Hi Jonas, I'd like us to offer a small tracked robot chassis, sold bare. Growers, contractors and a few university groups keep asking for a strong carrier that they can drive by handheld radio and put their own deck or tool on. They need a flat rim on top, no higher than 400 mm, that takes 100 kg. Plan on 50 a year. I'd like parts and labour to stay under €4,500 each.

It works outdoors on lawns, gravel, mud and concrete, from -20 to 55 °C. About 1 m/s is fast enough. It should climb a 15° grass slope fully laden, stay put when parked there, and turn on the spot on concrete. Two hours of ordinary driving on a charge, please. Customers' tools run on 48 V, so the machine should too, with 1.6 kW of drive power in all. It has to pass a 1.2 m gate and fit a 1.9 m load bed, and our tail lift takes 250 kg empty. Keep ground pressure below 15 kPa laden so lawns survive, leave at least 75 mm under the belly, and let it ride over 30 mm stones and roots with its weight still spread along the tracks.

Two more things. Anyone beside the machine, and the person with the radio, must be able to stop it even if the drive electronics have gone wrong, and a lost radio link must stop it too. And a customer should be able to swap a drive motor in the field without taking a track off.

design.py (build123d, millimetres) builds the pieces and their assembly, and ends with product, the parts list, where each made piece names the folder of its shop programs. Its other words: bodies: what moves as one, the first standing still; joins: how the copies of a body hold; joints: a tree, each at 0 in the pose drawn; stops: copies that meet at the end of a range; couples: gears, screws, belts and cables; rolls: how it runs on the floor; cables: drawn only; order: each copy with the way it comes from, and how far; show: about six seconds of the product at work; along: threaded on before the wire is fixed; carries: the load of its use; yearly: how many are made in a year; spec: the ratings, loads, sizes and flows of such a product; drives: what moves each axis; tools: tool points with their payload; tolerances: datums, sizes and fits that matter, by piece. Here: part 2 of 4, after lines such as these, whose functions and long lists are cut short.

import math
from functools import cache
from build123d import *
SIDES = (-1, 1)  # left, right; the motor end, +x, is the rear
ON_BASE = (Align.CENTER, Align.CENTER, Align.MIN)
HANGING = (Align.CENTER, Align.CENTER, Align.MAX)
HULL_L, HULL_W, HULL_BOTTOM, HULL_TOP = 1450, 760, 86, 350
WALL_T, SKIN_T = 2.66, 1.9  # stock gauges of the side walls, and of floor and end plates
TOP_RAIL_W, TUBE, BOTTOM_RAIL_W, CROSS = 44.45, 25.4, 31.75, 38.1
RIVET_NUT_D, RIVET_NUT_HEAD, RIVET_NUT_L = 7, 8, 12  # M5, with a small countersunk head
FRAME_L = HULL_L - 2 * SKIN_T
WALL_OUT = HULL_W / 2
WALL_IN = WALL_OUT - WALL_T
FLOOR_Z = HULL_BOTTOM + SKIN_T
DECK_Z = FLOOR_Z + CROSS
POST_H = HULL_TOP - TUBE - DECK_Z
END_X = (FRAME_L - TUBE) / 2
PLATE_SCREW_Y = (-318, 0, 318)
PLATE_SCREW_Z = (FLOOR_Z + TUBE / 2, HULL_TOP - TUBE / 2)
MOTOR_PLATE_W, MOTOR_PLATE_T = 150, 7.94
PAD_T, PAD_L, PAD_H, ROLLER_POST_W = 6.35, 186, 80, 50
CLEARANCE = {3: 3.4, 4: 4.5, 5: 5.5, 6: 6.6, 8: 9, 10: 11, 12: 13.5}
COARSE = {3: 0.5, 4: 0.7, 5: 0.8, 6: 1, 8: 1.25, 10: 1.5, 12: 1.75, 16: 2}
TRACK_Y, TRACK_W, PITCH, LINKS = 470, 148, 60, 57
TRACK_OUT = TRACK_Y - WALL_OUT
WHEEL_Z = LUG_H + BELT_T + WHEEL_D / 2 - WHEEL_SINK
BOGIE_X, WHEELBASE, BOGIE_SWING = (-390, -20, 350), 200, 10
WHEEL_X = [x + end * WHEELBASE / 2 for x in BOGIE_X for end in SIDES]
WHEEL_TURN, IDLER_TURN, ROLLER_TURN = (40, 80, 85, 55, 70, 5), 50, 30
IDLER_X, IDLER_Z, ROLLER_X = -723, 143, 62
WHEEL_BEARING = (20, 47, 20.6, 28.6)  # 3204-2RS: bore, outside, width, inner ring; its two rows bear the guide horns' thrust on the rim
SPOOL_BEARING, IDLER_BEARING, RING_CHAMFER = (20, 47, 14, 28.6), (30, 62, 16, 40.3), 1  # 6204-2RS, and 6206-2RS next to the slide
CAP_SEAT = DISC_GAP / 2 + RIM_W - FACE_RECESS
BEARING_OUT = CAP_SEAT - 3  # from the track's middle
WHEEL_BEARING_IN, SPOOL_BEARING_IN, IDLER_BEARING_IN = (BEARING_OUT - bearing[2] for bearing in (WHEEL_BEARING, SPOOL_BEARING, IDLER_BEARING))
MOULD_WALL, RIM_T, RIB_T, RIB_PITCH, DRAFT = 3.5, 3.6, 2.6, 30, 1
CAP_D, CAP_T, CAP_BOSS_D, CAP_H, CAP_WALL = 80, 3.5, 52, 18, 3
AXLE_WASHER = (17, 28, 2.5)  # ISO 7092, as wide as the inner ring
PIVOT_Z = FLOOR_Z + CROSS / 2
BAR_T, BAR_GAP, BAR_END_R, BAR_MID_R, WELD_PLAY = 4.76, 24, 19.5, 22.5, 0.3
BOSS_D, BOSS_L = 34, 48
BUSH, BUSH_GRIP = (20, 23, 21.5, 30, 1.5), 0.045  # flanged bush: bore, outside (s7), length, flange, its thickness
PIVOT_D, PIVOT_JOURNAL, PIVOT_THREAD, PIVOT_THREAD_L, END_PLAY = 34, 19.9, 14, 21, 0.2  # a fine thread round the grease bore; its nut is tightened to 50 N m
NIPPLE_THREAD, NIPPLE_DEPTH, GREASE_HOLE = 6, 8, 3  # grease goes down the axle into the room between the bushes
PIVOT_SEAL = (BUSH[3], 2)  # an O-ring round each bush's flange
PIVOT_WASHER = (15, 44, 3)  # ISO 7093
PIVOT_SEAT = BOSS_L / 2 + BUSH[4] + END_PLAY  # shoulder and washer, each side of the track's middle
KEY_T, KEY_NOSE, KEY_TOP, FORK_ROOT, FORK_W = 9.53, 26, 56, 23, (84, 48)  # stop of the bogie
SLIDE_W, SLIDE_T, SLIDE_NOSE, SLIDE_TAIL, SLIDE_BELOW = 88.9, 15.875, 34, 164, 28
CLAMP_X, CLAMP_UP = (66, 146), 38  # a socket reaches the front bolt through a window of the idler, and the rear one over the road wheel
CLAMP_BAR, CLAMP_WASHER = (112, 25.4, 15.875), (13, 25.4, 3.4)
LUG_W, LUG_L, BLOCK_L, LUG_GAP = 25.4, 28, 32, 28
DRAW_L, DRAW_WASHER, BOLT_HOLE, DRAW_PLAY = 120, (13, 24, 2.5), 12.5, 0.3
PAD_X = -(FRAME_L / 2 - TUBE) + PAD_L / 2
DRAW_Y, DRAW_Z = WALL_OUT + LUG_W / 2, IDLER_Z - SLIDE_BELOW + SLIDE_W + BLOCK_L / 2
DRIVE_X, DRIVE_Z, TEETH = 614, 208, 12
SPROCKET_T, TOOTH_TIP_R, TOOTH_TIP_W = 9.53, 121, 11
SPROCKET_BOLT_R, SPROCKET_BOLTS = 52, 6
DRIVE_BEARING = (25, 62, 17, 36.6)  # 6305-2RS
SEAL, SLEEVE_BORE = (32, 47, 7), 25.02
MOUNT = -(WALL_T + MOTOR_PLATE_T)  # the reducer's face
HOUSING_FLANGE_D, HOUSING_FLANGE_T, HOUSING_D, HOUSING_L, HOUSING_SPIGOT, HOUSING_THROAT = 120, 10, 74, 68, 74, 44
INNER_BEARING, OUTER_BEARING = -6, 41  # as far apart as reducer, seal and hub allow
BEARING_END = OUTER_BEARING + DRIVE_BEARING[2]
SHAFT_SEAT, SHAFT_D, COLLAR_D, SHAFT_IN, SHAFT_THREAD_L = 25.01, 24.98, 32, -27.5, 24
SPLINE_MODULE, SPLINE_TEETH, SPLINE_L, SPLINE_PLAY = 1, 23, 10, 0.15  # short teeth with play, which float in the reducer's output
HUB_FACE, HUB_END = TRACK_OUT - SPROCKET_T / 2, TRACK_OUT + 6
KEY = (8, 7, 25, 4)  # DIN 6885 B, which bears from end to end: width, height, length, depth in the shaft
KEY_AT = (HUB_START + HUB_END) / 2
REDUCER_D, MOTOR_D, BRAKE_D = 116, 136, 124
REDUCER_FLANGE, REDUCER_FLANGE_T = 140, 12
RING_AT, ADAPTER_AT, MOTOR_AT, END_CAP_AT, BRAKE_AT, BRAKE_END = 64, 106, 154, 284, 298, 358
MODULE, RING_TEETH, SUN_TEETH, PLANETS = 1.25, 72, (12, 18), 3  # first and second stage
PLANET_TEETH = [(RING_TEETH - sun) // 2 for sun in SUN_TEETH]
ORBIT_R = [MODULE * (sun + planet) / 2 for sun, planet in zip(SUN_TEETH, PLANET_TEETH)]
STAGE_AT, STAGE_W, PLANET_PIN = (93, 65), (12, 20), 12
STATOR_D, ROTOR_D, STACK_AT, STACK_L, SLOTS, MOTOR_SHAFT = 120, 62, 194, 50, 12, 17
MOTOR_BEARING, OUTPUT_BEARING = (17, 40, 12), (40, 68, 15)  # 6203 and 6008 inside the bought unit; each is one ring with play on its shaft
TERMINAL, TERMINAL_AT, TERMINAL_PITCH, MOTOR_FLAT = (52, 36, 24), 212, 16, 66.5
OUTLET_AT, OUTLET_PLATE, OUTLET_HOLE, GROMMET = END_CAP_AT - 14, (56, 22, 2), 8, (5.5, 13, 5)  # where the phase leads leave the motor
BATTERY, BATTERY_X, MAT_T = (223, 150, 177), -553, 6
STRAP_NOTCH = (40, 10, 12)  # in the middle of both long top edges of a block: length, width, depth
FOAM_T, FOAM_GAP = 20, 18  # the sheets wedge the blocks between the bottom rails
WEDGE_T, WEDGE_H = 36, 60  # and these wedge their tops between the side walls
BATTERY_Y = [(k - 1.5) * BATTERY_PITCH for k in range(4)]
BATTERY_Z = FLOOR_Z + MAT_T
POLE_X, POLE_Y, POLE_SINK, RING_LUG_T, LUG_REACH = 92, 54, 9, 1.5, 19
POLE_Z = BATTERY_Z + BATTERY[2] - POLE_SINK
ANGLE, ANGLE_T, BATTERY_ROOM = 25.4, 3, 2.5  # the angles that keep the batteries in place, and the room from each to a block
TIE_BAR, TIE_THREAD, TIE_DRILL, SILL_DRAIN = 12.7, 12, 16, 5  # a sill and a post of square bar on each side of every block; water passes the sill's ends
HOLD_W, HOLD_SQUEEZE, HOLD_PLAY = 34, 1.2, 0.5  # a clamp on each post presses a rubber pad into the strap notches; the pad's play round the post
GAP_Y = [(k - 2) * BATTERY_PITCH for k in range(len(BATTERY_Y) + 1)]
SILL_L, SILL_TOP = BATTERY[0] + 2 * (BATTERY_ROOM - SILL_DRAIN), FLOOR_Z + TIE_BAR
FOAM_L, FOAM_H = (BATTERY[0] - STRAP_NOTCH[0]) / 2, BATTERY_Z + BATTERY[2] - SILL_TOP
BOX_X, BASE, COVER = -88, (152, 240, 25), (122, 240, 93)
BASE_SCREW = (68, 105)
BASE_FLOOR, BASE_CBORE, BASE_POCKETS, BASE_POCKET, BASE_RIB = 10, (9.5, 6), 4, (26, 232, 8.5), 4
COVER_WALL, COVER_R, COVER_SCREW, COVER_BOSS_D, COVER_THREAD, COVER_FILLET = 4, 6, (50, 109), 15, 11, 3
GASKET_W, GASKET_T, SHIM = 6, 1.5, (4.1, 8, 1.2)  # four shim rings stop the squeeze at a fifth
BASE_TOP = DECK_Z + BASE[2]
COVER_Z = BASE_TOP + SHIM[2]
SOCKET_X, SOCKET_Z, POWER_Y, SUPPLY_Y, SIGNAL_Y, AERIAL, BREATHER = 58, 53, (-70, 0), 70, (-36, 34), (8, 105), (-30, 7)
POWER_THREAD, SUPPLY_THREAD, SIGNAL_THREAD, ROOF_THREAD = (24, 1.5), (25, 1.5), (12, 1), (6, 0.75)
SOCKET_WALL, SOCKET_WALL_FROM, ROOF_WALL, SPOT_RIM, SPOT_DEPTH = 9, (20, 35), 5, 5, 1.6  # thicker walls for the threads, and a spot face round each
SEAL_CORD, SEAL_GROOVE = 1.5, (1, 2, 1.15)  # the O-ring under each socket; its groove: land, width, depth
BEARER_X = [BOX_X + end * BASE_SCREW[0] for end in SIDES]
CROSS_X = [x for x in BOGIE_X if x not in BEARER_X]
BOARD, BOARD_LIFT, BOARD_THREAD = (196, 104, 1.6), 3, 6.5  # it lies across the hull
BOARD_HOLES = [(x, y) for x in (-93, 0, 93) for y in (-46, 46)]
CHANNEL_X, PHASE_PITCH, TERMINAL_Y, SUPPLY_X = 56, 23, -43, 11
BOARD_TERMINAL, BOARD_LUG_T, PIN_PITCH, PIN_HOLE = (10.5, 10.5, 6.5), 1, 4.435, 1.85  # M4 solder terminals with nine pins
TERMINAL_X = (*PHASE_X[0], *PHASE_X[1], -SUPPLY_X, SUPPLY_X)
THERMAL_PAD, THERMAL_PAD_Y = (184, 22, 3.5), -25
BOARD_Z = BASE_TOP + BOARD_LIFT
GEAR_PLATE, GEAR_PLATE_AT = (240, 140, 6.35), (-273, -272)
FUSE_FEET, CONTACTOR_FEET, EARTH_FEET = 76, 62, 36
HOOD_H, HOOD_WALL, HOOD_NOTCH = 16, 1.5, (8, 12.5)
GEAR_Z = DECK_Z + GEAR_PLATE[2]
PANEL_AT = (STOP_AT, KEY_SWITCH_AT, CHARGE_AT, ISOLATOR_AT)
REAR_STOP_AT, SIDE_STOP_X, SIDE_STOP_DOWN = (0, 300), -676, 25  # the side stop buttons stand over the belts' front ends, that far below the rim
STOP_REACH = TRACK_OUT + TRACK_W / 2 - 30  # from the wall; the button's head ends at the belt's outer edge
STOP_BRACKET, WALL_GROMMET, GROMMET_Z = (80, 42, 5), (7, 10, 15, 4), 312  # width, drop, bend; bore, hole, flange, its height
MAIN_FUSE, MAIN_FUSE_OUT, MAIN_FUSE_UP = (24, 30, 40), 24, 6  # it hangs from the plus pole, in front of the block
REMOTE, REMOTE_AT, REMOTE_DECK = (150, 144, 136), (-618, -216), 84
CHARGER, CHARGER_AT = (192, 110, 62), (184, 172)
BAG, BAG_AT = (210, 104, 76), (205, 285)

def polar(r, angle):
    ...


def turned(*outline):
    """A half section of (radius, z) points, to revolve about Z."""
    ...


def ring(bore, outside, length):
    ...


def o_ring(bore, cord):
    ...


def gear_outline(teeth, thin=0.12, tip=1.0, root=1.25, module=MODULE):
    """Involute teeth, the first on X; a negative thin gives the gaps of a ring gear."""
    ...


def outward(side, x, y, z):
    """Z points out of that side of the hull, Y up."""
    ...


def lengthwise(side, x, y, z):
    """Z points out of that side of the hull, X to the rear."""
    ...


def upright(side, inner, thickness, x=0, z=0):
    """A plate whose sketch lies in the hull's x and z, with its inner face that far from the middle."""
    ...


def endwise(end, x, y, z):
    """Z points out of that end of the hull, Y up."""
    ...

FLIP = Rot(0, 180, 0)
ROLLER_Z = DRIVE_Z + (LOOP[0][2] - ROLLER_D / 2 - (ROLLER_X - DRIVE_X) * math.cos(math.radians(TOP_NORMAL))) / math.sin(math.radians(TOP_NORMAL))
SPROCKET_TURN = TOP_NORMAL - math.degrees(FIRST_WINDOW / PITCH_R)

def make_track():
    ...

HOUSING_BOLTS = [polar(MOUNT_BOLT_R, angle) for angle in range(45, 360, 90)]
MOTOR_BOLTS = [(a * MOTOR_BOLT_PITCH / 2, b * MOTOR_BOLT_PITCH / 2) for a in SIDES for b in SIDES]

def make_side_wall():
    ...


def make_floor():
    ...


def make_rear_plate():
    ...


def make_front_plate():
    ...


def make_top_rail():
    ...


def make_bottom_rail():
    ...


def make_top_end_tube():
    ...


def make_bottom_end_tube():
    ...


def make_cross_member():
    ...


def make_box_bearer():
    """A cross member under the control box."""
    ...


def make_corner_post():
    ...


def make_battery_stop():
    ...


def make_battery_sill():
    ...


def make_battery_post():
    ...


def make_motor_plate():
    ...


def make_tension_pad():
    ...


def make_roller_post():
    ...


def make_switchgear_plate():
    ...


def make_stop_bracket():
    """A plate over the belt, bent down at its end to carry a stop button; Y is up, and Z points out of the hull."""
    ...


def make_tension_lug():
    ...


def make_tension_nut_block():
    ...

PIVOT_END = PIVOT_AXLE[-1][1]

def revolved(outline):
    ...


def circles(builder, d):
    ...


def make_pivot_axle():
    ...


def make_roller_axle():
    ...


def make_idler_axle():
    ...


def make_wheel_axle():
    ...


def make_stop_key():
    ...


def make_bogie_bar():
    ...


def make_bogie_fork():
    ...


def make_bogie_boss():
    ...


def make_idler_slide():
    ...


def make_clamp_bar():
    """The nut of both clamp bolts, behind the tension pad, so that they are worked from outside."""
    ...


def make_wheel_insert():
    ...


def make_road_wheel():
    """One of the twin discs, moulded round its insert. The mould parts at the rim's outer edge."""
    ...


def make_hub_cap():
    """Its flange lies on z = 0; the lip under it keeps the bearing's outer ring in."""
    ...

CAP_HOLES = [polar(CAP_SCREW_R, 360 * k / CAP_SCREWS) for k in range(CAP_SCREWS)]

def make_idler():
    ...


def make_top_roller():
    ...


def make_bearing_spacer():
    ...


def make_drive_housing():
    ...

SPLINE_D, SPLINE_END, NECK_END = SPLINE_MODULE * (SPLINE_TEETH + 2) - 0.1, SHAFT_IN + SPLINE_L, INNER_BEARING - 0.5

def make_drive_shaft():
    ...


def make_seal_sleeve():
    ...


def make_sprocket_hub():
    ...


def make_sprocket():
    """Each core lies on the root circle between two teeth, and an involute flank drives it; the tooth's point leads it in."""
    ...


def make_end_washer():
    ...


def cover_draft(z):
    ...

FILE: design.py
def socket_place(y):
    """On a spot face of the cover's rear wall, with Z pointing out."""
    return Pos(SOCKET_X, y, SOCKET_Z) * Rot(0, 90, 0)


def roof_place(at):
    return Pos(*at, COVER[2] - SPOT_DEPTH)


# each threaded port of the cover: place, thread, wall
REAR_PORTS = [(socket_place(y), size, SOCKET_WALL) for row, size in ((POWER_Y, POWER_THREAD), ((SUPPLY_Y,), SUPPLY_THREAD), (SIGNAL_Y, SIGNAL_THREAD)) for y in row]
ROOF_PORTS = [(roof_place(at), ROOF_THREAD, ROOF_WALL) for at in (AERIAL, BREATHER)]


def cover_room(stock=0):
    """The cover's hollow, from that far under its rim."""
    w, l, h = COVER[0] - 2 * COVER_WALL, COVER[1] - 2 * COVER_WALL, COVER[2] - COVER_WALL
    with BuildPart() as p:
        for size in ((w, 2 * COVER_SCREW[1] - COVER_BOSS_D), (2 * COVER_SCREW[0] - COVER_BOSS_D, l)):  # the corners are left as bosses
            with BuildSketch(Plane.XY.offset(-stock)):
                Rectangle(*(side + 2 * cover_draft(stock) for side in size))
            extrude(amount=h + stock, taper=DRAFT)
        with BuildSketch(Plane.XZ):
            start, full = SOCKET_WALL_FROM
            Polygon((w / 2, start), (w / 2, h), (SOCKET_X - SOCKET_WALL - cover_draft(h - SOCKET_Z), h), (SOCKET_X - SOCKET_WALL + cover_draft(SOCKET_Z - full), full), align=None)
        extrude(amount=l, both=True, mode=Mode.SUBTRACT)
        fillet([edge for edge in p.edges() if edge.center().Z > 1], COVER_FILLET)
        with Locations(*[place * Pos(0, 0, -wall) for place, _, wall in ROOF_PORTS]):
            Cone(6, 9, ROOF_WALL, align=ON_BASE, mode=Mode.SUBTRACT)
    return p.part


def cover_skin(stock=0):
    w, l, h = COVER
    grow = 2 * cover_draft(stock)
    with BuildPart() as p:
        with BuildSketch(Plane.XY.offset(-stock)):
            RectangleRounded(w + grow, l + grow, COVER_R)
        extrude(amount=h + stock, taper=DRAFT)
        fillet(p.faces().sort_by(Axis.Z)[-1].edges(), 3)
    return p.part


@cache
def make_controller_cover():
    with BuildPart() as p:
        add(cover_skin())
        add(cover_room(), mode=Mode.SUBTRACT)
        with Locations(FLIP):
            with GridLocations(2 * COVER_SCREW[0], 2 * COVER_SCREW[1], 2, 2):
                Hole(4 / 2, COVER_THREAD)
                Hole((4 - COARSE[4]) / 2, COVER_THREAD + 3)
        for place, (d, _), wall in REAR_PORTS + ROOF_PORTS:
            with Locations(place):
                Cylinder(d / 2 + SPOT_RIM, COVER_WALL, align=ON_BASE, mode=Mode.SUBTRACT)
                Hole(d / 2, wall + 2)
    return p.part


@cache
def make_cover_gasket():
    """It runs inside the cover's screws as well, so that their holes lead nowhere."""
    w, l = COVER[0] - 2 * GASKET_W, COVER[1] - 2 * GASKET_W
    with BuildPart() as p:
        with BuildSketch() as frame:
            RectangleRounded(*COVER[:2], COVER_R)
            Rectangle(w, 2 * COVER_SCREW[1] - COVER_BOSS_D - 2, mode=Mode.SUBTRACT)
            Rectangle(2 * COVER_SCREW[0] - COVER_BOSS_D - 2, l, mode=Mode.SUBTRACT)
            fillet(frame.face().inner_wires()[0].vertices(), COVER_FILLET)
            with GridLocations(2 * COVER_SCREW[0], 2 * COVER_SCREW[1], 2, 2):
                Circle(SHIM[1] / 2 + 0.1, mode=Mode.SUBTRACT)
        extrude(amount=GASKET_T)
    return p.part


BASE_POCKET_X = [(k - (BASE_POCKETS - 1) / 2) * (BASE_POCKET[0] + BASE_RIB) for k in range(BASE_POCKETS)]
BOARD_SCREWS = [(-y, x) for x, y in BOARD_HOLES]


@cache
def make_controller_base():
    with BuildPart() as p:
        Box(*BASE, align=ON_BASE)
        with BuildSketch():  # channels between cooling ribs
            with Locations(*[(x, 0) for x in BASE_POCKET_X]):
                RectangleRounded(*BASE_POCKET)
        extrude(amount=BASE[2] - BASE_FLOOR, mode=Mode.SUBTRACT)
        with Locations((0, 0, BASE[2])):
            with GridLocations(2 * BASE_SCREW[0], 2 * BASE_SCREW[1], 2, 2):
                CounterBoreHole(CLEARANCE[5] / 2, BASE_CBORE[0] / 2, BASE_CBORE[1])
            with GridLocations(2 * COVER_SCREW[0], 2 * COVER_SCREW[1], 2, 2):
                Hole(CLEARANCE[4] / 2)
            with Locations(*BOARD_SCREWS):
                Hole(3 / 2, BOARD_THREAD)
                Hole((3 - COARSE[3]) / 2, BOARD_THREAD + 1)
    return p.part


@cache
def make_controller_board():
    with BuildPart() as p:
        with BuildSketch():
            Rectangle(*BOARD[:2])
            with Locations(*BOARD_HOLES):
                Circle(3.2 / 2, mode=Mode.SUBTRACT)
            with Locations(*[(x, TERMINAL_Y) for x in TERMINAL_X]):
                with GridLocations(PIN_PITCH, PIN_PITCH, 3, 3):
                    Circle(PIN_HOLE / 2, mode=Mode.SUBTRACT)
        extrude(amount=BOARD[2])
    return p.part


def pad(l, w, t, r=3):
    with BuildPart() as p:
        with BuildSketch():
            RectangleRounded(l, w, r)
        extrude(amount=t)
    return p.part


@cache
def make_battery_foam():
    return pad(FOAM_L, FOAM_H, FOAM_T)


@cache
def make_battery_wedge():
    with BuildPart() as p:
        Box(FOAM_L, WEDGE_T, WEDGE_H)
    return p.part


@cache
def make_battery_mat():
    return pad(*BATTERY[:2], MAT_T)


@cache
def make_battery_clamp():
    with BuildPart() as p:
        add(pad(HOLD_W, HOLD_W, WALL_T))
        Hole(CLEARANCE[6] / 2)
    return p.part


@cache
def make_battery_clamp_pad():
    with BuildPart() as p:
        with BuildSketch():
            RectangleRounded(HOLD_W, HOLD_W, 3)
            Rectangle(TIE_BAR + HOLD_PLAY, TIE_BAR + HOLD_PLAY, mode=Mode.SUBTRACT)
        extrude(amount=MAT_T)
    return p.part


# ================================================================ bought: gear motor; z = 0 is the reducer's face, and it lies below that
def inward(*outline):
    return turned(*[(r, -z) for r, z in outline])


@cache
def make_reducer_housing():
    pilot, seat = DRIVE_BEARING[1] / 2 - 0.02, OUTPUT_BEARING[1] / 2
    with BuildPart() as p:
        with BuildSketch():
            RectangleRounded(REDUCER_FLANGE, REDUCER_FLANGE, 12)
        extrude(amount=-REDUCER_FLANGE_T)
        Cylinder(REDUCER_D / 2, RING_AT, align=HANGING)
        Cylinder(pilot, INNER_BEARING - MOUNT - 0.3, align=ON_BASE)
        chamfer(p.edges().sort_by(Axis.Z)[-1], 0.6)
        revolve(inward((0, -10), (HOUSING_THROAT / 2, -10), (HOUSING_THROAT / 2, 2), (seat - 6, 2), (seat - 6, 4), (seat, 4), (seat, 50), (48, 50), (48, RING_AT), (0, RING_AT)), Axis.Z, mode=Mode.SUBTRACT)
        with Locations(*MOTOR_BOLTS):
            Hole(CLEARANCE[8] / 2)
    return p.part


@cache
def make_reducer_ring_gear():
    with BuildPart() as p:
        with BuildSketch(Plane.XY.offset(-RING_AT)):
            Circle(REDUCER_D / 2)
            add(gear_outline(RING_TEETH, -0.2, 1.25, 0.7), mode=Mode.SUBTRACT)
        extrude(amount=RING_AT - ADAPTER_AT)
    return p.part


@cache
def make_reducer_adapter():
    seat, r = MOTOR_BEARING[1] / 2, REDUCER_D / 2
    with BuildPart() as p:
        revolve(inward((12, ADAPTER_AT), (r, ADAPTER_AT), (r, MOTOR_AT - 16), (MOTOR_D / 2, MOTOR_AT - 10), (MOTOR_D / 2, MOTOR_AT), (r - 6, MOTOR_AT), (r - 6, ADAPTER_AT + 8), (seat + 7, ADAPTER_AT + 8),
                       (seat + 7, ADAPTER_AT + 24), (seat, ADAPTER_AT + 24), (seat, ADAPTER_AT + 12), (seat - 3, ADAPTER_AT + 12), (seat - 3, ADAPTER_AT + 6), (12, ADAPTER_AT + 6)), Axis.Z)
    return p.part


@cache
def make_output_carrier():
    """The second stage's carrier, with the hollow toothed output."""
    r = OUTPUT_BEARING[0] / 2
    with BuildPart() as p:
        revolve(inward((SPLINE_D / 2 + 1, -1), (r, -1), (r, 49), (r + 3, 49), (r + 3, 52), (38, 52), (38, STAGE_AT[1] - 1), (0, STAGE_AT[1] - 1), (0, 2), (SPLINE_D / 2 - 2, 2)), Axis.Z)
        with BuildSketch(Plane.XY.offset(1)):
            add(gear_outline(SPLINE_TEETH, -SPLINE_PLAY, 1.25, 0.9, SPLINE_MODULE))
        extrude(amount=SHAFT_IN - MOUNT - 4, mode=Mode.SUBTRACT)
        with Locations((0, 0, 1 - STAGE_AT[1])):
            with PolarLocations(ORBIT_R[1], PLANETS):
                Cylinder(PLANET_PIN / 2 - 0.03, STAGE_W[1] + 1, align=HANGING)
    return p.part


def sun_turn(stage):
    """A sun gear shows its first planet a tooth if the planet's count is odd, else a gap."""
    return 0 if PLANET_TEETH[stage] % 2 else 180 / SUN_TEETH[stage]


@cache
def make_first_carrier():
    """The first stage's carrier, with the second stage's sun gear."""
    plate = STAGE_AT[1] + STAGE_W[1] + 0.5
    with BuildPart() as p:
        with BuildSketch(Plane.XY.offset(0.5 - STAGE_AT[1])):
            add(gear_outline(SUN_TEETH[1]), rotation=sun_turn(1))
        extrude(amount=-STAGE_W[1] - 1)
        with Locations((0, 0, -plate)):
            Cylinder(35, STAGE_AT[0] - 0.5 - plate, align=HANGING)
        with Locations((0, 0, 0.5 - STAGE_AT[0])):
            with PolarLocations(ORBIT_R[0], PLANETS):
                Cylinder(PLANET_PIN / 2 - 0.03, STAGE_W[0] + 0.5, align=HANGING)
    return p.part


def planet(stage):
    with BuildPart() as p:
        extrude(gear_outline(PLANET_TEETH[stage]), amount=-STAGE_W[stage])
        Hole(PLANET_PIN / 2)
    return p.part


@cache
def make_first_planet():
    return planet(0)


@cache
def make_second_planet():
    return planet(1)


@cache
def make_motor_rotor():
    """Shaft, magnet stack and the first stage's sun gear."""
    r, stack_end = MOTOR_SHAFT / 2, STACK_AT + STACK_L
    with BuildPart() as p:
        revolve(inward((0, ADAPTER_AT), (r, ADAPTER_AT), (r, ADAPTER_AT + 24), (r + 2.5, ADAPTER_AT + 24), (r + 2.5, STACK_AT), (ROTOR_D / 2, STACK_AT), (ROTOR_D / 2, stack_end), (r + 2.5, stack_end),
                       (r + 2.5, END_CAP_AT - 2), (r, END_CAP_AT - 2), (r, BRAKE_AT + 16), (0, BRAKE_AT + 16)), Axis.Z)
        with BuildSketch(Plane.XY.offset(-STAGE_AT[0])):
            add(gear_outline(SUN_TEETH[0], 0.2), rotation=sun_turn(0))
        extrude(amount=STAGE_AT[0] - ADAPTER_AT)
    return p.part


@cache
def make_motor_housing():
    with BuildPart() as p:
        revolve(inward((STATOR_D / 2, MOTOR_AT), (MOTOR_D / 2, MOTOR_AT), (MOTOR_D / 2, END_CAP_AT), (STATOR_D / 2, END_CAP_AT)), Axis.Z)
        with Locations((0, MOTOR_FLAT, -TERMINAL_AT)):
            Box(MOTOR_D, 5, TERMINAL[1] + 2, align=(Align.CENTER, Align.MIN, Align.CENTER), mode=Mode.SUBTRACT)
        with Locations(Pos(0, MOTOR_FLAT, -TERMINAL_AT) * Rot(-90, 0, 0)):
            Hole(4 / 2, 6)
        with Locations(Pos(0, MOTOR_D / 2, -OUTLET_AT) * Rot(-90, 0, 0)):
            with GridLocations(TERMINAL_PITCH, 0, 3, 1):
                Hole(OUTLET_HOLE / 2, 14)
    return p.part


@cache
def make_motor_outlet_plate():
    """A saddle on the motor's housing that carries the three grommets."""
    l, w, t = OUTLET_PLATE
    with BuildPart() as p:
        with BuildSketch(Plane.XY.offset(t)):
            RectangleRounded(l, w, 3)
            with GridLocations(TERMINAL_PITCH, 0, 3, 1):
                Circle(OUTLET_HOLE / 2, mode=Mode.SUBTRACT)
        extrude(amount=-10)
        with Locations((0, 0, -MOTOR_D / 2)):
            Cylinder(MOTOR_D / 2, 2 * w, rotation=(90, 0, 0), mode=Mode.SUBTRACT)
    return p.part


@cache
def make_motor_grommet():
    bore, d, h = GROMMET
    with BuildPart() as p:
        Cylinder(d / 2, h, align=ON_BASE)
        fillet(p.faces().sort_by(Axis.Z)[-1].edges(), 2)
        with Locations((0, 0, -OUTLET_PLATE[2])):
            Cylinder(OUTLET_HOLE / 2, OUTLET_PLATE[2], align=ON_BASE)
        Hole(bore / 2)
    return p.part


def stator_slots():
    with BuildSketch() as slots:
        with PolarLocations(0, SLOTS):
            Polygon(polar(ROTOR_D / 2 + 4, -7), polar(STATOR_D / 2 - 8, -10), polar(STATOR_D / 2 - 8, 10), polar(ROTOR_D / 2 + 4, 7), align=None)
    return slots.sketch


@cache
def make_motor_stator():
    with BuildPart() as p:
        with BuildSketch(Plane.XY.offset(-STACK_AT)):
            Circle(STATOR_D / 2)
            Circle(ROTOR_D / 2 + 0.7, mode=Mode.SUBTRACT)
            add(stator_slots(), mode=Mode.SUBTRACT)
        extrude(amount=-STACK_L)
    return p.part


@cache
def make_motor_winding():
    with BuildPart() as p:
        extrude(Plane.XY.offset(-STACK_AT) * stator_slots(), amount=-STACK_L)
        for z in (STACK_AT - 14, STACK_AT + STACK_L):
            revolve(inward((ROTOR_D / 2 + 3, z), (STATOR_D / 2 - 7, z), (STATOR_D / 2 - 7, z + 14), (ROTOR_D / 2 + 3, z + 14)), Axis.Z)
    return p.part


@cache
def make_motor_end_cap():
    seat, r = MOTOR_BEARING[1] / 2, MOTOR_D / 2
    with BuildPart() as p:
        revolve(inward((seat, END_CAP_AT - 2), (seat + 7, END_CAP_AT - 2), (seat + 7, END_CAP_AT + 6), (STATOR_D / 2, END_CAP_AT + 6), (STATOR_D / 2, END_CAP_AT), (r, END_CAP_AT), (r, BRAKE_AT - 2), (r - 2, BRAKE_AT),
                       (seat - 3, BRAKE_AT), (seat - 3, END_CAP_AT + 10), (seat, END_CAP_AT + 10)), Axis.Z)
        with Locations(Pos(0, r - 6, -(END_CAP_AT + BRAKE_AT) / 2) * Rot(-90, 0, 0)):  # outlet of the Hall and brake lead
            Cylinder(6, 12, align=ON_BASE)
    return p.part


@cache
def make_hall_board():
    with BuildPart() as p:
        revolve(inward((21, END_CAP_AT - 3.6), (36, END_CAP_AT - 3.6), (36, END_CAP_AT - 2), (21, END_CAP_AT - 2)), Axis.Z)
        with Locations((0, 0, 3.6 - END_CAP_AT)):
            with PolarLocations(28, 3):
                Box(2, 4, END_CAP_AT - 3.6 - STACK_AT - STACK_L - 2, align=ON_BASE)
    return p.part


@cache
def make_brake_disc():
    with BuildPart() as p:
        revolve(inward((MOTOR_SHAFT / 2, BRAKE_AT + 0.2), (46, BRAKE_AT + 0.2), (46, BRAKE_AT + 7), (15, BRAKE_AT + 7), (15, BRAKE_AT + 16), (MOTOR_SHAFT / 2, BRAKE_AT + 16)), Axis.Z)
    return p.part


@cache
def make_brake_magnet():
    """Coil, springs and armature in their cover, drawn released."""
    r = BRAKE_D / 2
    with BuildPart() as p:
        revolve(inward((50, BRAKE_AT), (r, BRAKE_AT), (r, BRAKE_END - 5), (r - 5, BRAKE_END), (0, BRAKE_END), (0, BRAKE_END - 2), (r - 6, BRAKE_END - 2), (r - 6, BRAKE_AT + 40), (18, BRAKE_AT + 40),
                       (18, BRAKE_AT + 7.2), (50, BRAKE_AT + 7.2)), Axis.Z)
    return p.part


@cache
def make_terminal_box():
    l, w, h = TERMINAL
    with BuildPart() as p:
        with BuildSketch():
            RectangleRounded(l, w, 2)
        extrude(amount=h)
        chamfer(p.faces().sort_by(Axis.Z)[-1].edges(), 1)
        for side in SIDES:
            with Locations(*[(k * TERMINAL_PITCH, side * w / 2, h / 2) for k in (-1, 0, 1)]):
                Box(10, 16, 11, mode=Mode.SUBTRACT)
        with Locations((0, 0, h)):
            CounterBoreHole(CLEARANCE[4] / 2, 4.3, 3.5)
    return p.part


# ================================================================ bought: batteries, switchgear, plugs, radio
@cache
def make_battery():
    l, w, h = BATTERY
    with BuildPart() as p:
        with BuildSketch():
            RectangleRounded(l, w, 4)
        extrude(amount=h)
        with BuildSketch(Plane.XY.offset(h - 22)):  # seam of the lid
            Rectangle(l + 2, w + 2)
            RectangleRounded(l - 2, w - 2, 3, mode=Mode.SUBTRACT)
        extrude(amount=-2, mode=Mode.SUBTRACT)
        with BuildSketch(Plane.XY.offset(h)):  # seam of the valve cover
            with Locations((0, -20)):
                RectangleRounded(l - 24, 80, 5)
                RectangleRounded(l - 30, 74, 3, mode=Mode.SUBTRACT)
        extrude(amount=-1.5, mode=Mode.SUBTRACT)
        with Locations(*[(end * (POLE_X + 6), POLE_Y + 6, h) for end in SIDES]):
            Box(44, 44, POLE_SINK, align=HANGING, mode=Mode.SUBTRACT)
        with Locations(*[(0, side * w / 2, h) for side in SIDES]):  # notches for the carrying strap
            Box(STRAP_NOTCH[0], 2 * STRAP_NOTCH[1], STRAP_NOTCH[2], align=HANGING, mode=Mode.SUBTRACT)
        with Locations(*[(end * POLE_X, POLE_Y, h - POLE_SINK) for end in SIDES]):
            Hole(6 / 2, 12)
    return p.part


def ring_lug(screw, eye, t, barrel):
    """Its barrel points along X, and ends at LUG_REACH."""
    with BuildPart() as p:
        with BuildSketch():
            Circle(eye / 2)
            Rectangle(LUG_REACH - barrel, barrel + 1, align=(Align.MIN, Align.CENTER))
        extrude(amount=t)
        with Locations((LUG_REACH - 5, 0, barrel / 2)):
            Cylinder(barrel / 2, 10, rotation=(0, 90, 0))
        Hole(CLEARANCE[screw] / 2)
    return p.part


@cache
def make_ring_lug():
    return ring_lug(6, 14, RING_LUG_T, 7)


@cache
def make_board_lug():
    return ring_lug(4, 9, BOARD_LUG_T, 5)


@cache
def make_board_terminal():
    with BuildPart() as p:
        Box(*BOARD_TERMINAL, align=ON_BASE)
        with GridLocations(PIN_PITCH, PIN_PITCH, 3, 3):
            Box(1.15, 1.15, 2.5, align=HANGING)
        with Locations((0, 0, BOARD_TERMINAL[2])):
            Hole(4 / 2, BOARD_TERMINAL[2] - 0.5)
    return p.part


@cache
def make_main_fuse():
    """A shut holder on a short tongue, which lies on the pole."""
    with BuildPart() as p:
        with BuildSketch():
            Circle(8)
            Rectangle(MAIN_FUSE_OUT, 16, align=(Align.MIN, Align.CENTER))
        extrude(amount=RING_LUG_T)
        with BuildSketch(Plane.XY.offset(MAIN_FUSE_UP)):
            with Locations((MAIN_FUSE_OUT + MAIN_FUSE[0] / 2, 0)):
                RectangleRounded(*MAIN_FUSE[:2], 4)
        extrude(amount=-MAIN_FUSE[2])
        Hole(CLEARANCE[6] / 2)
    return p.part


def footed(feet, width, body, studs):
    """A piece of switchgear on two M5 feet, with studs on top."""
    with BuildPart() as p:
        with BuildSketch():
            RectangleRounded(feet + 14, width, 4)
        extrude(amount=4)
        with BuildSketch():
            RectangleRounded(*body[:2], 4)
        extrude(amount=body[2])
        for x in studs:
            with Locations((x, 0, body[2])):
                Cylinder(5.5, 5, align=ON_BASE)
                Cylinder(3, 12, align=ON_BASE)
        with GridLocations(feet, 0, 2, 1):
            Hole(CLEARANCE[5] / 2)
    return p.part


FUSE, CONTACTOR, EARTH = (60, 26, 22), (46, 44, 52), (20, 22, 20)
BRANCH_STUDS, CONTACTOR_STUDS = (-20, 0, 20), (-13, 13)


def hood(body, *outlets):
    """A terminal cover that clips on over the studs, with a notch for each cable: (its stud's x, its heading)."""
    with BuildPart() as p:
        with BuildSketch(Plane.XY.offset(body[2])):
            RectangleRounded(*body[:2], 4)
        extrude(amount=HOOD_H)
        with BuildSketch(Plane.XY.offset(body[2])):
            RectangleRounded(body[0] - 2 * HOOD_WALL, body[1] - 2 * HOOD_WALL, 4 - HOOD_WALL)
        extrude(amount=HOOD_H - HOOD_WALL, mode=Mode.SUBTRACT)
        with Locations(*[Pos(x, 0, body[2]) * Rot(0, 0, heading) for x, heading in outlets]):
            Box(body[1], *HOOD_NOTCH, align=(Align.MIN, Align.CENTER, Align.MIN), mode=Mode.SUBTRACT)
    return p.part


@cache
def make_branch_fuse_cover():
    return hood(FUSE, *zip(BRANCH_STUDS, (180, 270, 0)))


@cache
def make_contactor_cover():
    return hood(CONTACTOR, (CONTACTOR_STUDS[0], 180), (CONTACTOR_STUDS[0], 270), (CONTACTOR_STUDS[1], 90))


@cache
def make_minus_post_cover():
    return hood(EARTH, *[(0, heading) for heading in range(0, 360, 90)])


@cache
def make_stop_receiver():
    """Potted, with flying leads."""
    return footed(FUSE_FEET, FUSE[1], FUSE, ())


@cache
def make_branch_fuses():
    """Studs for the stop circuit, the charge lead and the feed."""
    return footed(FUSE_FEET, FUSE[1], FUSE, BRANCH_STUDS)


@cache
def make_contactor():
    return footed(CONTACTOR_FEET, 30, CONTACTOR, CONTACTOR_STUDS)


@cache
def make_minus_post():
    return footed(EARTH_FEET, EARTH[1], EARTH, (0,))


PANEL_DEPTH = 36


def panel_part(*head):
    """A 22 mm panel fitting: its head stands on z = 0."""
    return revolved([(0, -PANEL_DEPTH), (10, -PANEL_DEPTH), (10, -14), (11, -14), (11, 0), *head])


@cache
def make_stop_button():
    return panel_part((15, 0), (15, 8), (10, 9), (10, 16), (20, 17), (20, 24), (14, 29), (0, 30))


@cache
def make_key_switch():
    return panel_part((14.5, 0), (14.5, 6), (11, 9), (0, 9))


@cache
def make_charge_socket():
    return panel_part((15, 0), (15, 3), (13, 3), (13, 12), (0, 12))


ISOLATOR_D, ISOLATOR_NECK = 44, 10

@cache
def make_isolator():
    """It stands behind the plate, with its terminals under a cover; its knob passes the nut."""
    with BuildPart() as p:
        revolve(turned((0, -PANEL_DEPTH), (ISOLATOR_D / 2 - 3, -PANEL_DEPTH), (ISOLATOR_D / 2, 3 - PANEL_DEPTH), (ISOLATOR_D / 2, 0), (11, 0), (11, ISOLATOR_NECK), (0, ISOLATOR_NECK)), Axis.Z)
        with BuildSketch(Plane.XY.offset(ISOLATOR_NECK)):
            SlotOverall(20, 7)
        extrude(amount=18)
    return p.part


@cache
def make_wall_grommet():
    """Its flange lies on z = 0, the wall's outer face."""
    bore, hole, flange, h = WALL_GROMMET
    return revolved([(bore / 2, -WALL_T), (hole / 2, -WALL_T), (hole / 2, 0), (flange / 2, 0), (flange / 2, h), (bore / 2, h)])


@cache
def make_panel_nut():
    with BuildPart() as p:
        with BuildSketch():
            RegularPolygon(13.5, 6, major_radius=False)
            Circle(11, mode=Mode.SUBTRACT)
        extrude(amount=5)
    return p.part


SOCKET_DEPTH, POWER_PLUG_L, SIGNAL_PLUG_L = 16, 70, 42


def port_outline(thread):
    """A threaded stem and the flange over it, with the groove for its O-ring."""
    r, (land, width, depth) = thread / 2, SEAL_GROOVE
    inner, outer = r + land, r + land + width
    return [(r, -8), (r, 0), (inner, 0), (inner, depth), (outer, depth), (outer, 0), (outer + land, 0), (outer + land, 2), (r, 2)]


def port_seal(thread):
    return o_ring(thread + 2 * SEAL_GROOVE[0], SEAL_CORD)


def round_socket(thread, out):
    r = thread / 2
    with BuildPart() as p:
        revolve(turned((0, -SOCKET_DEPTH), (r - 2, -SOCKET_DEPTH), (r - 2, -8), *port_outline(thread), (r, out), (0, out)), Axis.Z)
        with BuildSketch(Plane.XY.offset(2)):
            RegularPolygon(r + 1.5, 6, major_radius=False)
        extrude(amount=2.5)
    return p.part


def round_plug(thread, out, length):
    """Coupling ring, barrel and cable clamp."""
    r, neck = thread / 2, 0.8 * length
    with BuildPart() as p:
        revolve(turned((0, out), (r, out), (r, 5), (r + 2.5, 5), (r + 2.5, out + 7), (r + 0.5, out + 9), (r, out + 9), (r - 1, neck - 4), (0.7 * r, neck), (0.7 * r, length), (0, length)), Axis.Z)
        with Locations((0, 0, 0.9 * length)):
            Box(0.6 * r, 2.2 * r, 0.13 * length)
    return p.part


@cache
def make_power_socket():
    return round_socket(POWER_THREAD[0], 15)


@cache
def make_power_plug():
    return round_plug(POWER_THREAD[0], 15, POWER_PLUG_L)


@cache
def make_supply_socket():
    return round_socket(SUPPLY_THREAD[0], 15)


@cache
def make_supply_plug():
    return round_plug(SUPPLY_THREAD[0], 15, POWER_PLUG_L)


@cache
def make_signal_socket():
    return round_socket(SIGNAL_THREAD[0], 10)


@cache
def make_signal_plug():
    return round_plug(SIGNAL_THREAD[0], 10, SIGNAL_PLUG_L)


def roof_fitting(out):
    r = ROOF_THREAD[0] / 2
    with BuildPart() as p:
        revolve(turned((0, -8), *port_outline(ROOF_THREAD[0]), (r, out), (0, out)), Axis.Z)
        with BuildSketch(Plane.XY.offset(2)):
            RegularPolygon(r + 1, 6, major_radius=False)
        extrude(amount=2)
    return p.part


@cache
def make_aerial_socket():
    return roof_fitting(10)


@cache
def make_breather():
    return roof_fitting(4.5)


RECEIVER, RECEIVER_AT = (26, 47, 15), (-20, 40)


@cache
def make_receiver():
    return pad(*RECEIVER)


@cache
def make_thermal_pad():
    return pad(*THERMAL_PAD, 1)


@cache
def make_transmitter():
    """The case with the guard that stands round its stick."""
    l, w, h = REMOTE
    with BuildPart() as p:
        with BuildSketch():
            RectangleRounded(l, w, 20)
        extrude(amount=h)
        with BuildSketch(Plane.XY.offset(52)):
            RectangleRounded(l + 6, w + 6, 23)
        extrude(amount=5)
        with BuildSketch(Plane.XY.offset(REMOTE_DECK - 16)):
            RectangleRounded(l - 14, w - 14, 13)
        extrude(amount=h, mode=Mode.SUBTRACT)
        with BuildSketch(Plane.YZ):
            Polygon((-w, h - 12), (-8, h - 12), (10, h), (10, h + 1), (-w, h + 1), align=None)
            with Locations((-29, REMOTE_DECK + 8), (29, REMOTE_DECK + 14)):
                RectangleRounded(42, 42, 4)
        extrude(amount=l, both=True, mode=Mode.SUBTRACT)
        with BuildSketch(Plane.XZ):
            with Locations((0, REMOTE_DECK + 10)):
                RectangleRounded(64, 36, 4)
        extrude(amount=w, both=True, mode=Mode.SUBTRACT)
    return p.part


@cache
def make_transmitter_panel():
    with BuildPart() as p:
        with BuildSketch():
            RectangleRounded(REMOTE[0] - 14, REMOTE[1] - 14, 13)
        extrude(amount=16)
        with Locations(*[(x, 38, 16) for x in (-36, 0, 36)]):
            Cylinder(8, 5, align=ON_BASE)
    return p.part


@cache
def make_transmitter_stick():
    return revolved([(0, 0), (30, 0), (30, 4), (22, 6), (8, 14), (4, 15), (4, 28), (6, 30), (6, 48), (0, 50)])


@cache
def make_transmitter_stop():
    return revolved([(0, 0), (10, 0), (10, 9), (15, 10), (15, 16), (10, 20), (0, 21)])


def charger_section(grow=0):
    w, h = CHARGER[1] / 2 + grow, CHARGER[2] + grow
    with BuildSketch(Plane.YZ) as section:
        Polygon((-w, 0), (w, 0), (w, h - 14), (w - 16, h), (16 - w, h), (-w, h - 14), align=None)
    return section.sketch


@cache
def make_charger():
    with BuildPart() as p:
        extrude(charger_section(), amount=CHARGER[0] / 2 - 4, both=True)
        with Locations(*[(0, side * CHARGER[1] / 2, z) for side in SIDES for z in range(10, 46, 8)]):
            Box(CHARGER[0], 4, 3, mode=Mode.SUBTRACT)
    return p.part


@cache
def make_charger_end():
    with BuildPart() as p:
        extrude(charger_section(1), amount=4)
        with Locations(*[(4, y, 30) for y in range(-8, 40, 8)]):
            Box(3, 4, 36, mode=Mode.SUBTRACT)
    return p.part


@cache
def make_bagged_lead():
    l, w, h = BAG
    with BuildPart() as p:
        for z, share in ((0, 0.7), (0.25 * h, 0.97), (0.55 * h, 0.97), (0.85 * h, 0.75), (h, 0.4)):
            with BuildSketch(Plane.XY.offset(z)):
                RectangleRounded(l - w * (1 - share), w * share, 0.35 * w * share)
        loft()
    return p.part


# ================================================================ bought: standard parts
def shank(d, length):
    return turned((0, 0), (0, -length), (d / 2 - 0.1 * d, -length), (d / 2, 0.1 * d - length), (d / 2, 0))


@cache
def cap_screw(d, length):
    head, key = {4: (7, 3), 5: (8.5, 4), 8: (13, 6)}[d]
    with BuildPart() as p:
        revolve(shank(d, length), Axis.Z)
        Cylinder(head / 2, d, align=ON_BASE)
        chamfer(p.edges().sort_by(Axis.Z)[-1], 0.1 * d)
        with BuildSketch(Plane.XY.offset(d)):
            RegularPolygon(key / 2, 6, major_radius=False)
        extrude(amount=-0.55 * d, mode=Mode.SUBTRACT)
    return p.part


@cache
def pan_screw(d, length):
    head, high = {3: (5.6, 2.4), 4: (8, 3.1), 4.2: (8, 3.4), 5: (9.5, 3.7)}[d]
    with BuildPart() as p:
        revolve(shank(d, length), Axis.Z)
        revolve(turned((0, 0), (head / 2, 0), (head / 2, 0.5 * high), (0.3 * head, high), (0, high)), Axis.Z)
        with BuildSketch(Plane.XY.offset(high)):
            Rectangle(0.5 * head, 0.12 * head)
            Rectangle(0.12 * head, 0.5 * head)
        extrude(amount=-0.5 * high, mode=Mode.SUBTRACT)
    return p.part


ACROSS_FLATS = {6: 10, 10: 16, 12: 18, 14: 21, 16: 24}


@cache
def hex_bolt(d, length):
    with BuildPart() as p:
        revolve(shank(d, length), Axis.Z)
        with BuildSketch():
            RegularPolygon(ACROSS_FLATS[d] / 2, 6, major_radius=False)
        extrude(amount={6: 4, 10: 6.4, 12: 7.5}[d])
    return p.part


@cache
def nut(d, high, collar=0):
    with BuildPart() as p:
        with BuildSketch():
            RegularPolygon(ACROSS_FLATS[d] / 2, 6, major_radius=False)
        extrude(amount=high)
        if collar:
            Cylinder(0.46 * ACROSS_FLATS[d], high + collar, align=ON_BASE)
        Hole(d / 2)
    return p.part


@cache
def make_rivet_nut():
    r, head = RIVET_NUT_D / 2, RIVET_NUT_HEAD / 2
    return revolved([(5 / 2, 0), (5 / 2, -RIVET_NUT_L), (r - 0.4, -RIVET_NUT_L), (r, 0.4 - RIVET_NUT_L), (r, r - head), (head, 0)])


@cache
def make_grease_nipple():
    r = NIPPLE_THREAD / 2
    with BuildPart() as p:
        revolve(turned((0, -5.5), (r - 0.5, -5.5), (r, -5), (r, 3), (2.2, 4), (2.2, 6), (3.25, 7.5), (3.25, 8.5), (2, 10.5), (0, 10.5)), Axis.Z)
        with BuildSketch():
            RegularPolygon(7 / 2, 6, major_radius=False)
        extrude(amount=3)
    return p.part


@cache
def inner_ring(bearing, edge=0):
    with BuildPart() as p:
        add(ring(bearing[0], bearing[3], bearing[2]))
        if edge:
            chamfer(circles(p, bearing[0]), edge)
    return p.part


@cache
def outer_ring(bearing):
    return ring(bearing[3] + 0.2, bearing[1], bearing[2])


@cache
def make_pivot_bush():
    bore, outside, length, flange, t = BUSH
    r = (outside + BUSH_GRIP) / 2
    return revolved([(bore / 2, t), (bore / 2, t - length), (r, t - length), (r, 0), (flange / 2, 0), (flange / 2, t)])


@cache
def make_lip_seal():
    r, outside, w = SEAL[0] / 2, SEAL[1] / 2, SEAL[2]
    return revolved([(outside, 0), (outside, w), (r + 1, w), (r + 1, w - 2), (r, 2), (r + 1, 1), (r + 2.5, 1), (r + 2.5, w - 2), (outside - 2, w - 2), (outside - 2, 0)])


@cache
def make_key():
    with BuildPart() as p:
        with BuildSketch(Plane.YZ):
            Rectangle(KEY[0], KEY[2])
        extrude(amount=KEY[1])
    return p.part


# ================================================================ places; the left side's copies come first
def at_track(side, x, z):
    return outward(side, x, TRACK_Y, z)


BOGIES = [at_track(side, x, PIVOT_Z) for side in SIDES for x in BOGIE_X]
WHEEL_AXLES = [at_track(side, x, WHEEL_Z) for side in SIDES for x in WHEEL_X]
DISCS = [axle * face * Rot(0, 0, turn) for axle, turn in zip(WHEEL_AXLES, 2 * WHEEL_TURN) for face in (Location(), FLIP)]
IDLERS = [at_track(side, IDLER_X, IDLER_Z) * Rot(0, 0, IDLER_TURN) for side in SIDES]
ROLLERS = [at_track(side, ROLLER_X, ROLLER_Z) * Rot(0, 0, ROLLER_TURN) for side in SIDES]
SPOOLS = IDLERS + ROLLERS
HUBS = DISCS + SPOOLS
WHEEL_SEATS = [disc * Pos(0, 0, WHEEL_BEARING_IN) for disc in DISCS]
SPOOL_SEATS = [place * Pos(0, 0, SPOOL_BEARING_IN) for place in SPOOLS + [roller * FLIP for roller in ROLLERS]]
IDLER_SEATS = [idler * FLIP * Pos(0, 0, IDLER_BEARING_IN) for idler in IDLERS]
CLAMP_LINES = [lengthwise(side, IDLER_X, WALL_OUT, IDLER_Z + CLAMP_UP) for side in SIDES]
CLAMPS = [line * Pos(x, 0, SLIDE_T) for line in CLAMP_LINES for x in CLAMP_X]
TENSIONERS = [endwise(1, -FRAME_L / 2, side * DRAW_Y, DRAW_Z) for side in SIDES]
DRIVES = [outward(side, DRIVE_X, WALL_OUT, DRIVE_Z) for side in SIDES]
SHAFTS = [drive * Rot(0, 0, -side * SPROCKET_TURN) for side, drive in zip(SIDES, DRIVES)]
MOTORS = [drive * Pos(0, 0, MOUNT) for drive in DRIVES]
GEAR_SETS = [shaft * Pos(0, 0, MOUNT) for shaft in SHAFTS]
PLANET_SEATS = [[gears * place * Pos(0, 0, -STAGE_AT[stage]) for gears in GEAR_SETS for place in PolarLocations(ORBIT_R[stage], PLANETS)] for stage in (0, 1)]
MOTOR_BEARINGS = [motor * Pos(0, 0, -z) for motor in MOTORS for z in (ADAPTER_AT + 24, END_CAP_AT + 10)]
OUTPUT_BEARINGS = [motor * Pos(0, 0, -z) for motor in MOTORS for z in (19, 49)]
TERMINALS = [motor * Pos(0, MOTOR_FLAT, -TERMINAL_AT) * Rot(-90, 0, 0) for motor in MOTORS]
OUTLETS = [motor * Pos(0, MOTOR_D / 2, -OUTLET_AT) * Rot(-90, 0, 0) for motor in MOTORS]
POLES = [Pos(BATTERY_X + end * POLE_X, y + POLE_Y, POLE_Z) * Rot(0, 0, 90 - 90 * end) for y in BATTERY_Y for end in SIDES]
BOX, LID = Pos(BOX_X, 0, DECK_Z), Pos(BOX_X, 0, COVER_Z)
CARD = Pos(BOX_X, 0, BOARD_Z) * Rot(0, 0, 90)
GEAR = Pos(*GEAR_PLATE_AT, GEAR_Z)
PANEL = [endwise(-1, -HULL_L / 2, *at) for at in PANEL_AT]
PANEL += [endwise(1, HULL_L / 2, *REAR_STOP_AT), *[outward(side, SIDE_STOP_X, WALL_OUT + STOP_REACH, HULL_TOP - SIDE_STOP_DOWN) for side in SIDES]]  # rear, left and right stop buttons
BOARD_TERMINALS = [CARD * Pos(x, TERMINAL_Y, BOARD[2]) * Rot(0, 0, 90) for x in TERMINAL_X]
ON_SEAL = Pos(0, 0, SEAL_GROOVE[2] / 2)
RADIO = Pos(*REMOTE_AT, BATTERY_Z + BATTERY[2])
PLATE_SCREWS = [endwise(end, end * FRAME_L / 2, y, z) for end in SIDES for z in PLATE_SCREW_Z for y in PLATE_SCREW_Y]
COVER_SCREWS = [Pos(BOX_X, 0, BASE_TOP) * place for place in GridLocations(2 * COVER_SCREW[0], 2 * COVER_SCREW[1], 2, 2)]
BASE_SCREWS = [BOX * Pos(a * BASE_SCREW[0], b * BASE_SCREW[1]) for a in SIDES for b in SIDES]
ACROSS = Rot(0, 0, 90)

if __name__ == "__main__":
    assembly = Compound(children=[
        Pos(0, 0, HULL_BOTTOM) * make_floor(),  # Floor-1
        *[upright(side, WALL_IN, WALL_T) * make_side_wall() for side in SIDES],  # Side wall
        *[Pos(0, side * (WALL_IN - TOP_RAIL_W / 2), HULL_TOP - TUBE / 2) * make_top_rail() for side in SIDES],  # Top rail
        *[Pos(0, side * (WALL_IN - BOTTOM_RAIL_W / 2), PIVOT_Z) * make_bottom_rail() for side in SIDES],  # Bottom rail
        *[endwise(end, end * END_X, 0, PLATE_SCREW_Z[1]) * make_top_end_tube() for end in SIDES],  # Top end tube
        *[endwise(end, end * END_X, 0, PLATE_SCREW_Z[0]) * make_bottom_end_tube() for end in SIDES],  # Bottom end tube
        *[Pos(end * END_X, side * (WALL_IN - TUBE / 2), DECK_Z + POST_H / 2) * Rot(0, 0, 90 - 90 * end) * Rot(0, -90, 0) * make_corner_post() for side in SIDES for end in SIDES],  # Corner post
        *[Pos(x, 0, PIVOT_Z) * ACROSS * make_cross_member() for x in CROSS_X],  # Cross member
        *[Pos(x, 0, PIVOT_Z) * ACROSS * make_box_bearer() for x in BEARER_X],  # Box bearer
        *[Pos(BATTERY_X + end * (BATTERY[0] / 2 + BATTERY_ROOM), 0, FLOOR_Z) * Rot(0, 0, -90 * end) * make_battery_stop() for end in SIDES],  # Battery stop
        *[Pos(BATTERY_X, y, FLOOR_Z) * make_battery_sill() for y in GAP_Y],  # Battery sill
        *[Pos(BATTERY_X, y, SILL_TOP) * make_battery_post() for y in GAP_Y],  # Battery post
        *[upright(side, WALL_IN - MOTOR_PLATE_T, MOTOR_PLATE_T, DRIVE_X, DRIVE_Z) * make_motor_plate() for side in SIDES],  # Motor plate
        *[upright(side, WALL_IN - PAD_T, PAD_T, PAD_X, DECK_Z) * make_tension_pad() for side in SIDES],  # Tension pad
        *[upright(side, WALL_IN - PAD_T, PAD_T, ROLLER_X, DECK_Z) * make_roller_post() for side in SIDES],  # Roller post
        Pos(*GEAR_PLATE_AT, DECK_Z) * make_switchgear_plate(),  # Switchgear plate-1
        *[place * make_tension_lug() for place in TENSIONERS],  # Tension lug
        *[outward(side, SIDE_STOP_X, WALL_OUT, HULL_TOP) * make_stop_bracket() for side in SIDES],  # Stop bracket
        *[place * make_pivot_axle() for place in BOGIES],  # Pivot axle
        *[place * Pos(KEY_T / 2, 0, -TRACK_OUT) * Rot(0, -90, 0) * make_stop_key() for place in BOGIES],  # Stop key
        *[place * make_roller_axle() for place in ROLLERS],  # Roller axle
        endwise(-1, -FRAME_L / 2, 0, 0) * make_front_plate(),  # Front plate-1
        endwise(1, FRAME_L / 2, 0, 0) * make_rear_plate(),  # Rear plate-1
        *[place * make_rivet_nut() for place in PLATE_SCREWS + BASE_SCREWS],  # Rivet nut
        *[place * Pos(0, 0, SKIN_T) * pan_screw(5, 12) for place in PLATE_SCREWS],  # Plate screw

        *[place * make_bogie_boss() for place in BOGIES],  # Bogie boss
        *[place * Pos(0, 0, BAR_GAP / 2) * make_bogie_bar() for place in BOGIES],  # Bogie bar
        *[place * Pos(0, 0, -BAR_GAP / 2 - BAR_T) * make_bogie_fork() for place in BOGIES],  # Bogie fork
        *[place * make_wheel_axle() for place in WHEEL_AXLES],  # Wheel axle
        *[place * face * Pos(0, 0, BOSS_L / 2) * make_pivot_bush() for place in BOGIES for face in (Location(), FLIP)],  # Pivot bush
        *[place * face * Pos(0, 0, (BOSS_L / 2 + PIVOT_SEAT) / 2) * o_ring(*PIVOT_SEAL) for place in BOGIES for face in (Location(), FLIP)],  # Pivot seal
        *[place * Pos(0, 0, PIVOT_SEAT) * ring(*PIVOT_WASHER) for place in BOGIES],  # Pivot washer
        *[place * Pos(0, 0, PIVOT_SEAT + PIVOT_WASHER[2]) * nut(PIVOT_THREAD, 12.8, 4.2) for place in BOGIES],  # Pivot nut
        *[place * Pos(0, 0, PIVOT_END) * make_grease_nipple() for place in BOGIES],  # Grease nipple
        *[place * make_wheel_insert() for place in DISCS],  # Wheel insert
        *[place * make_road_wheel() for place in DISCS],  # Road wheel
        *[place * make_idler() for place in IDLERS],  # Idler
        *[place * make_top_roller() for place in ROLLERS],  # Top roller
        *[place * outer_ring(WHEEL_BEARING) for place in WHEEL_SEATS],  # Wheel bearing outer ring
        *[place * inner_ring(WHEEL_BEARING) for place in WHEEL_SEATS],  # Wheel bearing inner ring
        *[place * outer_ring(SPOOL_BEARING) for place in SPOOL_SEATS],  # Spool bearing outer ring
        *[place * inner_ring(SPOOL_BEARING) for place in SPOOL_SEATS],  # Spool bearing inner ring
        *[place * outer_ring(IDLER_BEARING) for place in IDLER_SEATS],  # Idler bearing outer ring
        *[place * inner_ring(IDLER_BEARING, RING_CHAMFER) for place in IDLER_SEATS],  # Idler bearing inner ring
        *[place * make_bearing_spacer() for place in ROLLERS],  # Bearing spacer
        *[place * Pos(0, 0, BEARING_OUT) * ring(*AXLE_WASHER) for place in HUBS],  # Axle washer
        *[place * Pos(0, 0, BEARING_OUT + AXLE_WASHER[2]) * nut(16, 8) for place in HUBS],  # Axle nut with thread lock
        *[place * Pos(0, 0, CAP_SEAT) * make_hub_cap() for place in HUBS],  # Hub cap
        *[place * Pos(x, y, CAP_SEAT + CAP_T) * pan_screw(4.2, 16) for place in DISCS for x, y in CAP_HOLES],  # Hub cap screw
        *[place * Pos(x, y, CAP_SEAT + CAP_T) * pan_screw(4, 12) for place in SPOOLS for x, y in CAP_HOLES],  # Spool cap screw with thread lock

        *[upright(side, WALL_OUT, SLIDE_T, IDLER_X, IDLER_Z) * make_idler_slide() for side in SIDES],  # Idler slide
        *[place * make_idler_axle() for place in IDLERS],  # Idler axle
        *[place * Pos(0, 0, -WALL_T - PAD_T) * make_clamp_bar() for place in CLAMP_LINES],  # Clamp bar
        *[place * ring(*CLAMP_WASHER) for place in CLAMPS],  # Clamp washer
        *[place * Pos(0, 0, CLAMP_WASHER[2]) * hex_bolt(12, 45) for place in CLAMPS],  # Clamp bolt
        *[place * Pos(0, 0, LUG_W + LUG_GAP) * make_tension_nut_block() for place in TENSIONERS],  # Tension nut block
        *[place * FLIP * ring(*DRAW_WASHER) for place in TENSIONERS],  # Tension washer
        *[place * FLIP * Pos(0, 0, DRAW_WASHER[2]) * hex_bolt(12, DRAW_L) for place in TENSIONERS],  # Tension screw
        *[place * Pos(0, 0, LUG_W + DRAW_PLAY) * nut(12, 10.8, 3.6) for place in TENSIONERS],  # Tension lock nut

        *[place * make_drive_housing() for place in DRIVES],  # Drive housing
        *[place * Pos(x, y, HOUSING_FLANGE_T) * cap_screw(8, 20) for place in DRIVES for x, y in HOUSING_BOLTS],  # Drive screw with thread lock
        *[place * Pos(x, y, -REDUCER_FLANGE_T) * FLIP * cap_screw(8, 20) for place in MOTORS for x, y in MOTOR_BOLTS],  # Motor screw with thread lock
        *[place * Pos(0, 0, z) * outer_ring(DRIVE_BEARING) for place in DRIVES for z in (INNER_BEARING, OUTER_BEARING)],  # Drive bearing outer ring
        *[place * Pos(0, 0, z) * inner_ring(DRIVE_BEARING) for place in DRIVES for z in (INNER_BEARING, OUTER_BEARING)],  # Drive bearing inner ring
        *[place * Pos(0, 0, HOUSING_L - SEAL[2]) * make_lip_seal() for place in DRIVES],  # Lip seal
        *[place * make_drive_shaft() for place in SHAFTS],  # Drive shaft
        *[place * Pos(12.5 - KEY[3], 0, KEY_AT) * make_key() for place in SHAFTS],  # Key
        *[place * Pos(0, 0, BEARING_END) * make_seal_sleeve() for place in SHAFTS],  # Seal sleeve
        *[place * make_sprocket_hub() for place in SHAFTS],  # Sprocket hub
        *[place * Pos(0, 0, HUB_FACE) * make_sprocket() for place in SHAFTS],  # Sprocket
        *[place * Pos(0, 0, HUB_FACE + SPROCKET_T) * hole * cap_screw(8, 20) for place in SHAFTS for hole in PolarLocations(SPROCKET_BOLT_R, SPROCKET_BOLTS)],  # Sprocket screw with thread lock
        *[place * Pos(0, 0, HUB_END) * make_end_washer() for place in SHAFTS],  # End washer
        *[place * Pos(0, 0, HUB_END + BAR_T) * hex_bolt(10, 25) for place in SHAFTS],  # End bolt with thread lock
        *[Pos(0, side * TRACK_Y, 0) * make_track() for side in SIDES],  # Track

        *[place * make_reducer_housing() for place in MOTORS],  # Reducer housing
        *[place * make_reducer_ring_gear() for place in GEAR_SETS],  # Reducer ring gear
        *[place * make_reducer_adapter() for place in MOTORS],  # Reducer adapter
        *[place * make_output_carrier() for place in GEAR_SETS],  # Output carrier
        *[place * make_first_carrier() for place in GEAR_SETS],  # First carrier
        *[place * make_first_planet() for place in PLANET_SEATS[0]],  # First planet
        *[place * make_second_planet() for place in PLANET_SEATS[1]],  # Second planet
        *[place * ring(OUTPUT_BEARING[0] + 0.1, *OUTPUT_BEARING[1:]) for place in OUTPUT_BEARINGS],  # Output bearing
        *[place * make_motor_housing() for place in MOTORS],  # Motor housing
        *[place * make_motor_outlet_plate() for place in OUTLETS],  # Motor outlet plate
        *[place * Pos(k * TERMINAL_PITCH, 0, OUTLET_PLATE[2]) * make_motor_grommet() for place in OUTLETS for k in (-1, 0, 1)],  # Motor grommet
        *[place * make_motor_stator() for place in MOTORS],  # Motor stator
        *[place * make_motor_winding() for place in MOTORS],  # Motor winding
        *[place * make_motor_rotor() for place in GEAR_SETS],  # Motor rotor
        *[place * ring(MOTOR_BEARING[0] + 0.1, *MOTOR_BEARING[1:]) for place in MOTOR_BEARINGS],  # Rotor bearing
        *[place * make_motor_end_cap() for place in MOTORS],  # Motor end cap
        *[place * make_hall_board() for place in MOTORS],  # Hall encoder
        *[place * make_brake_disc() for place in MOTORS],  # Brake disc
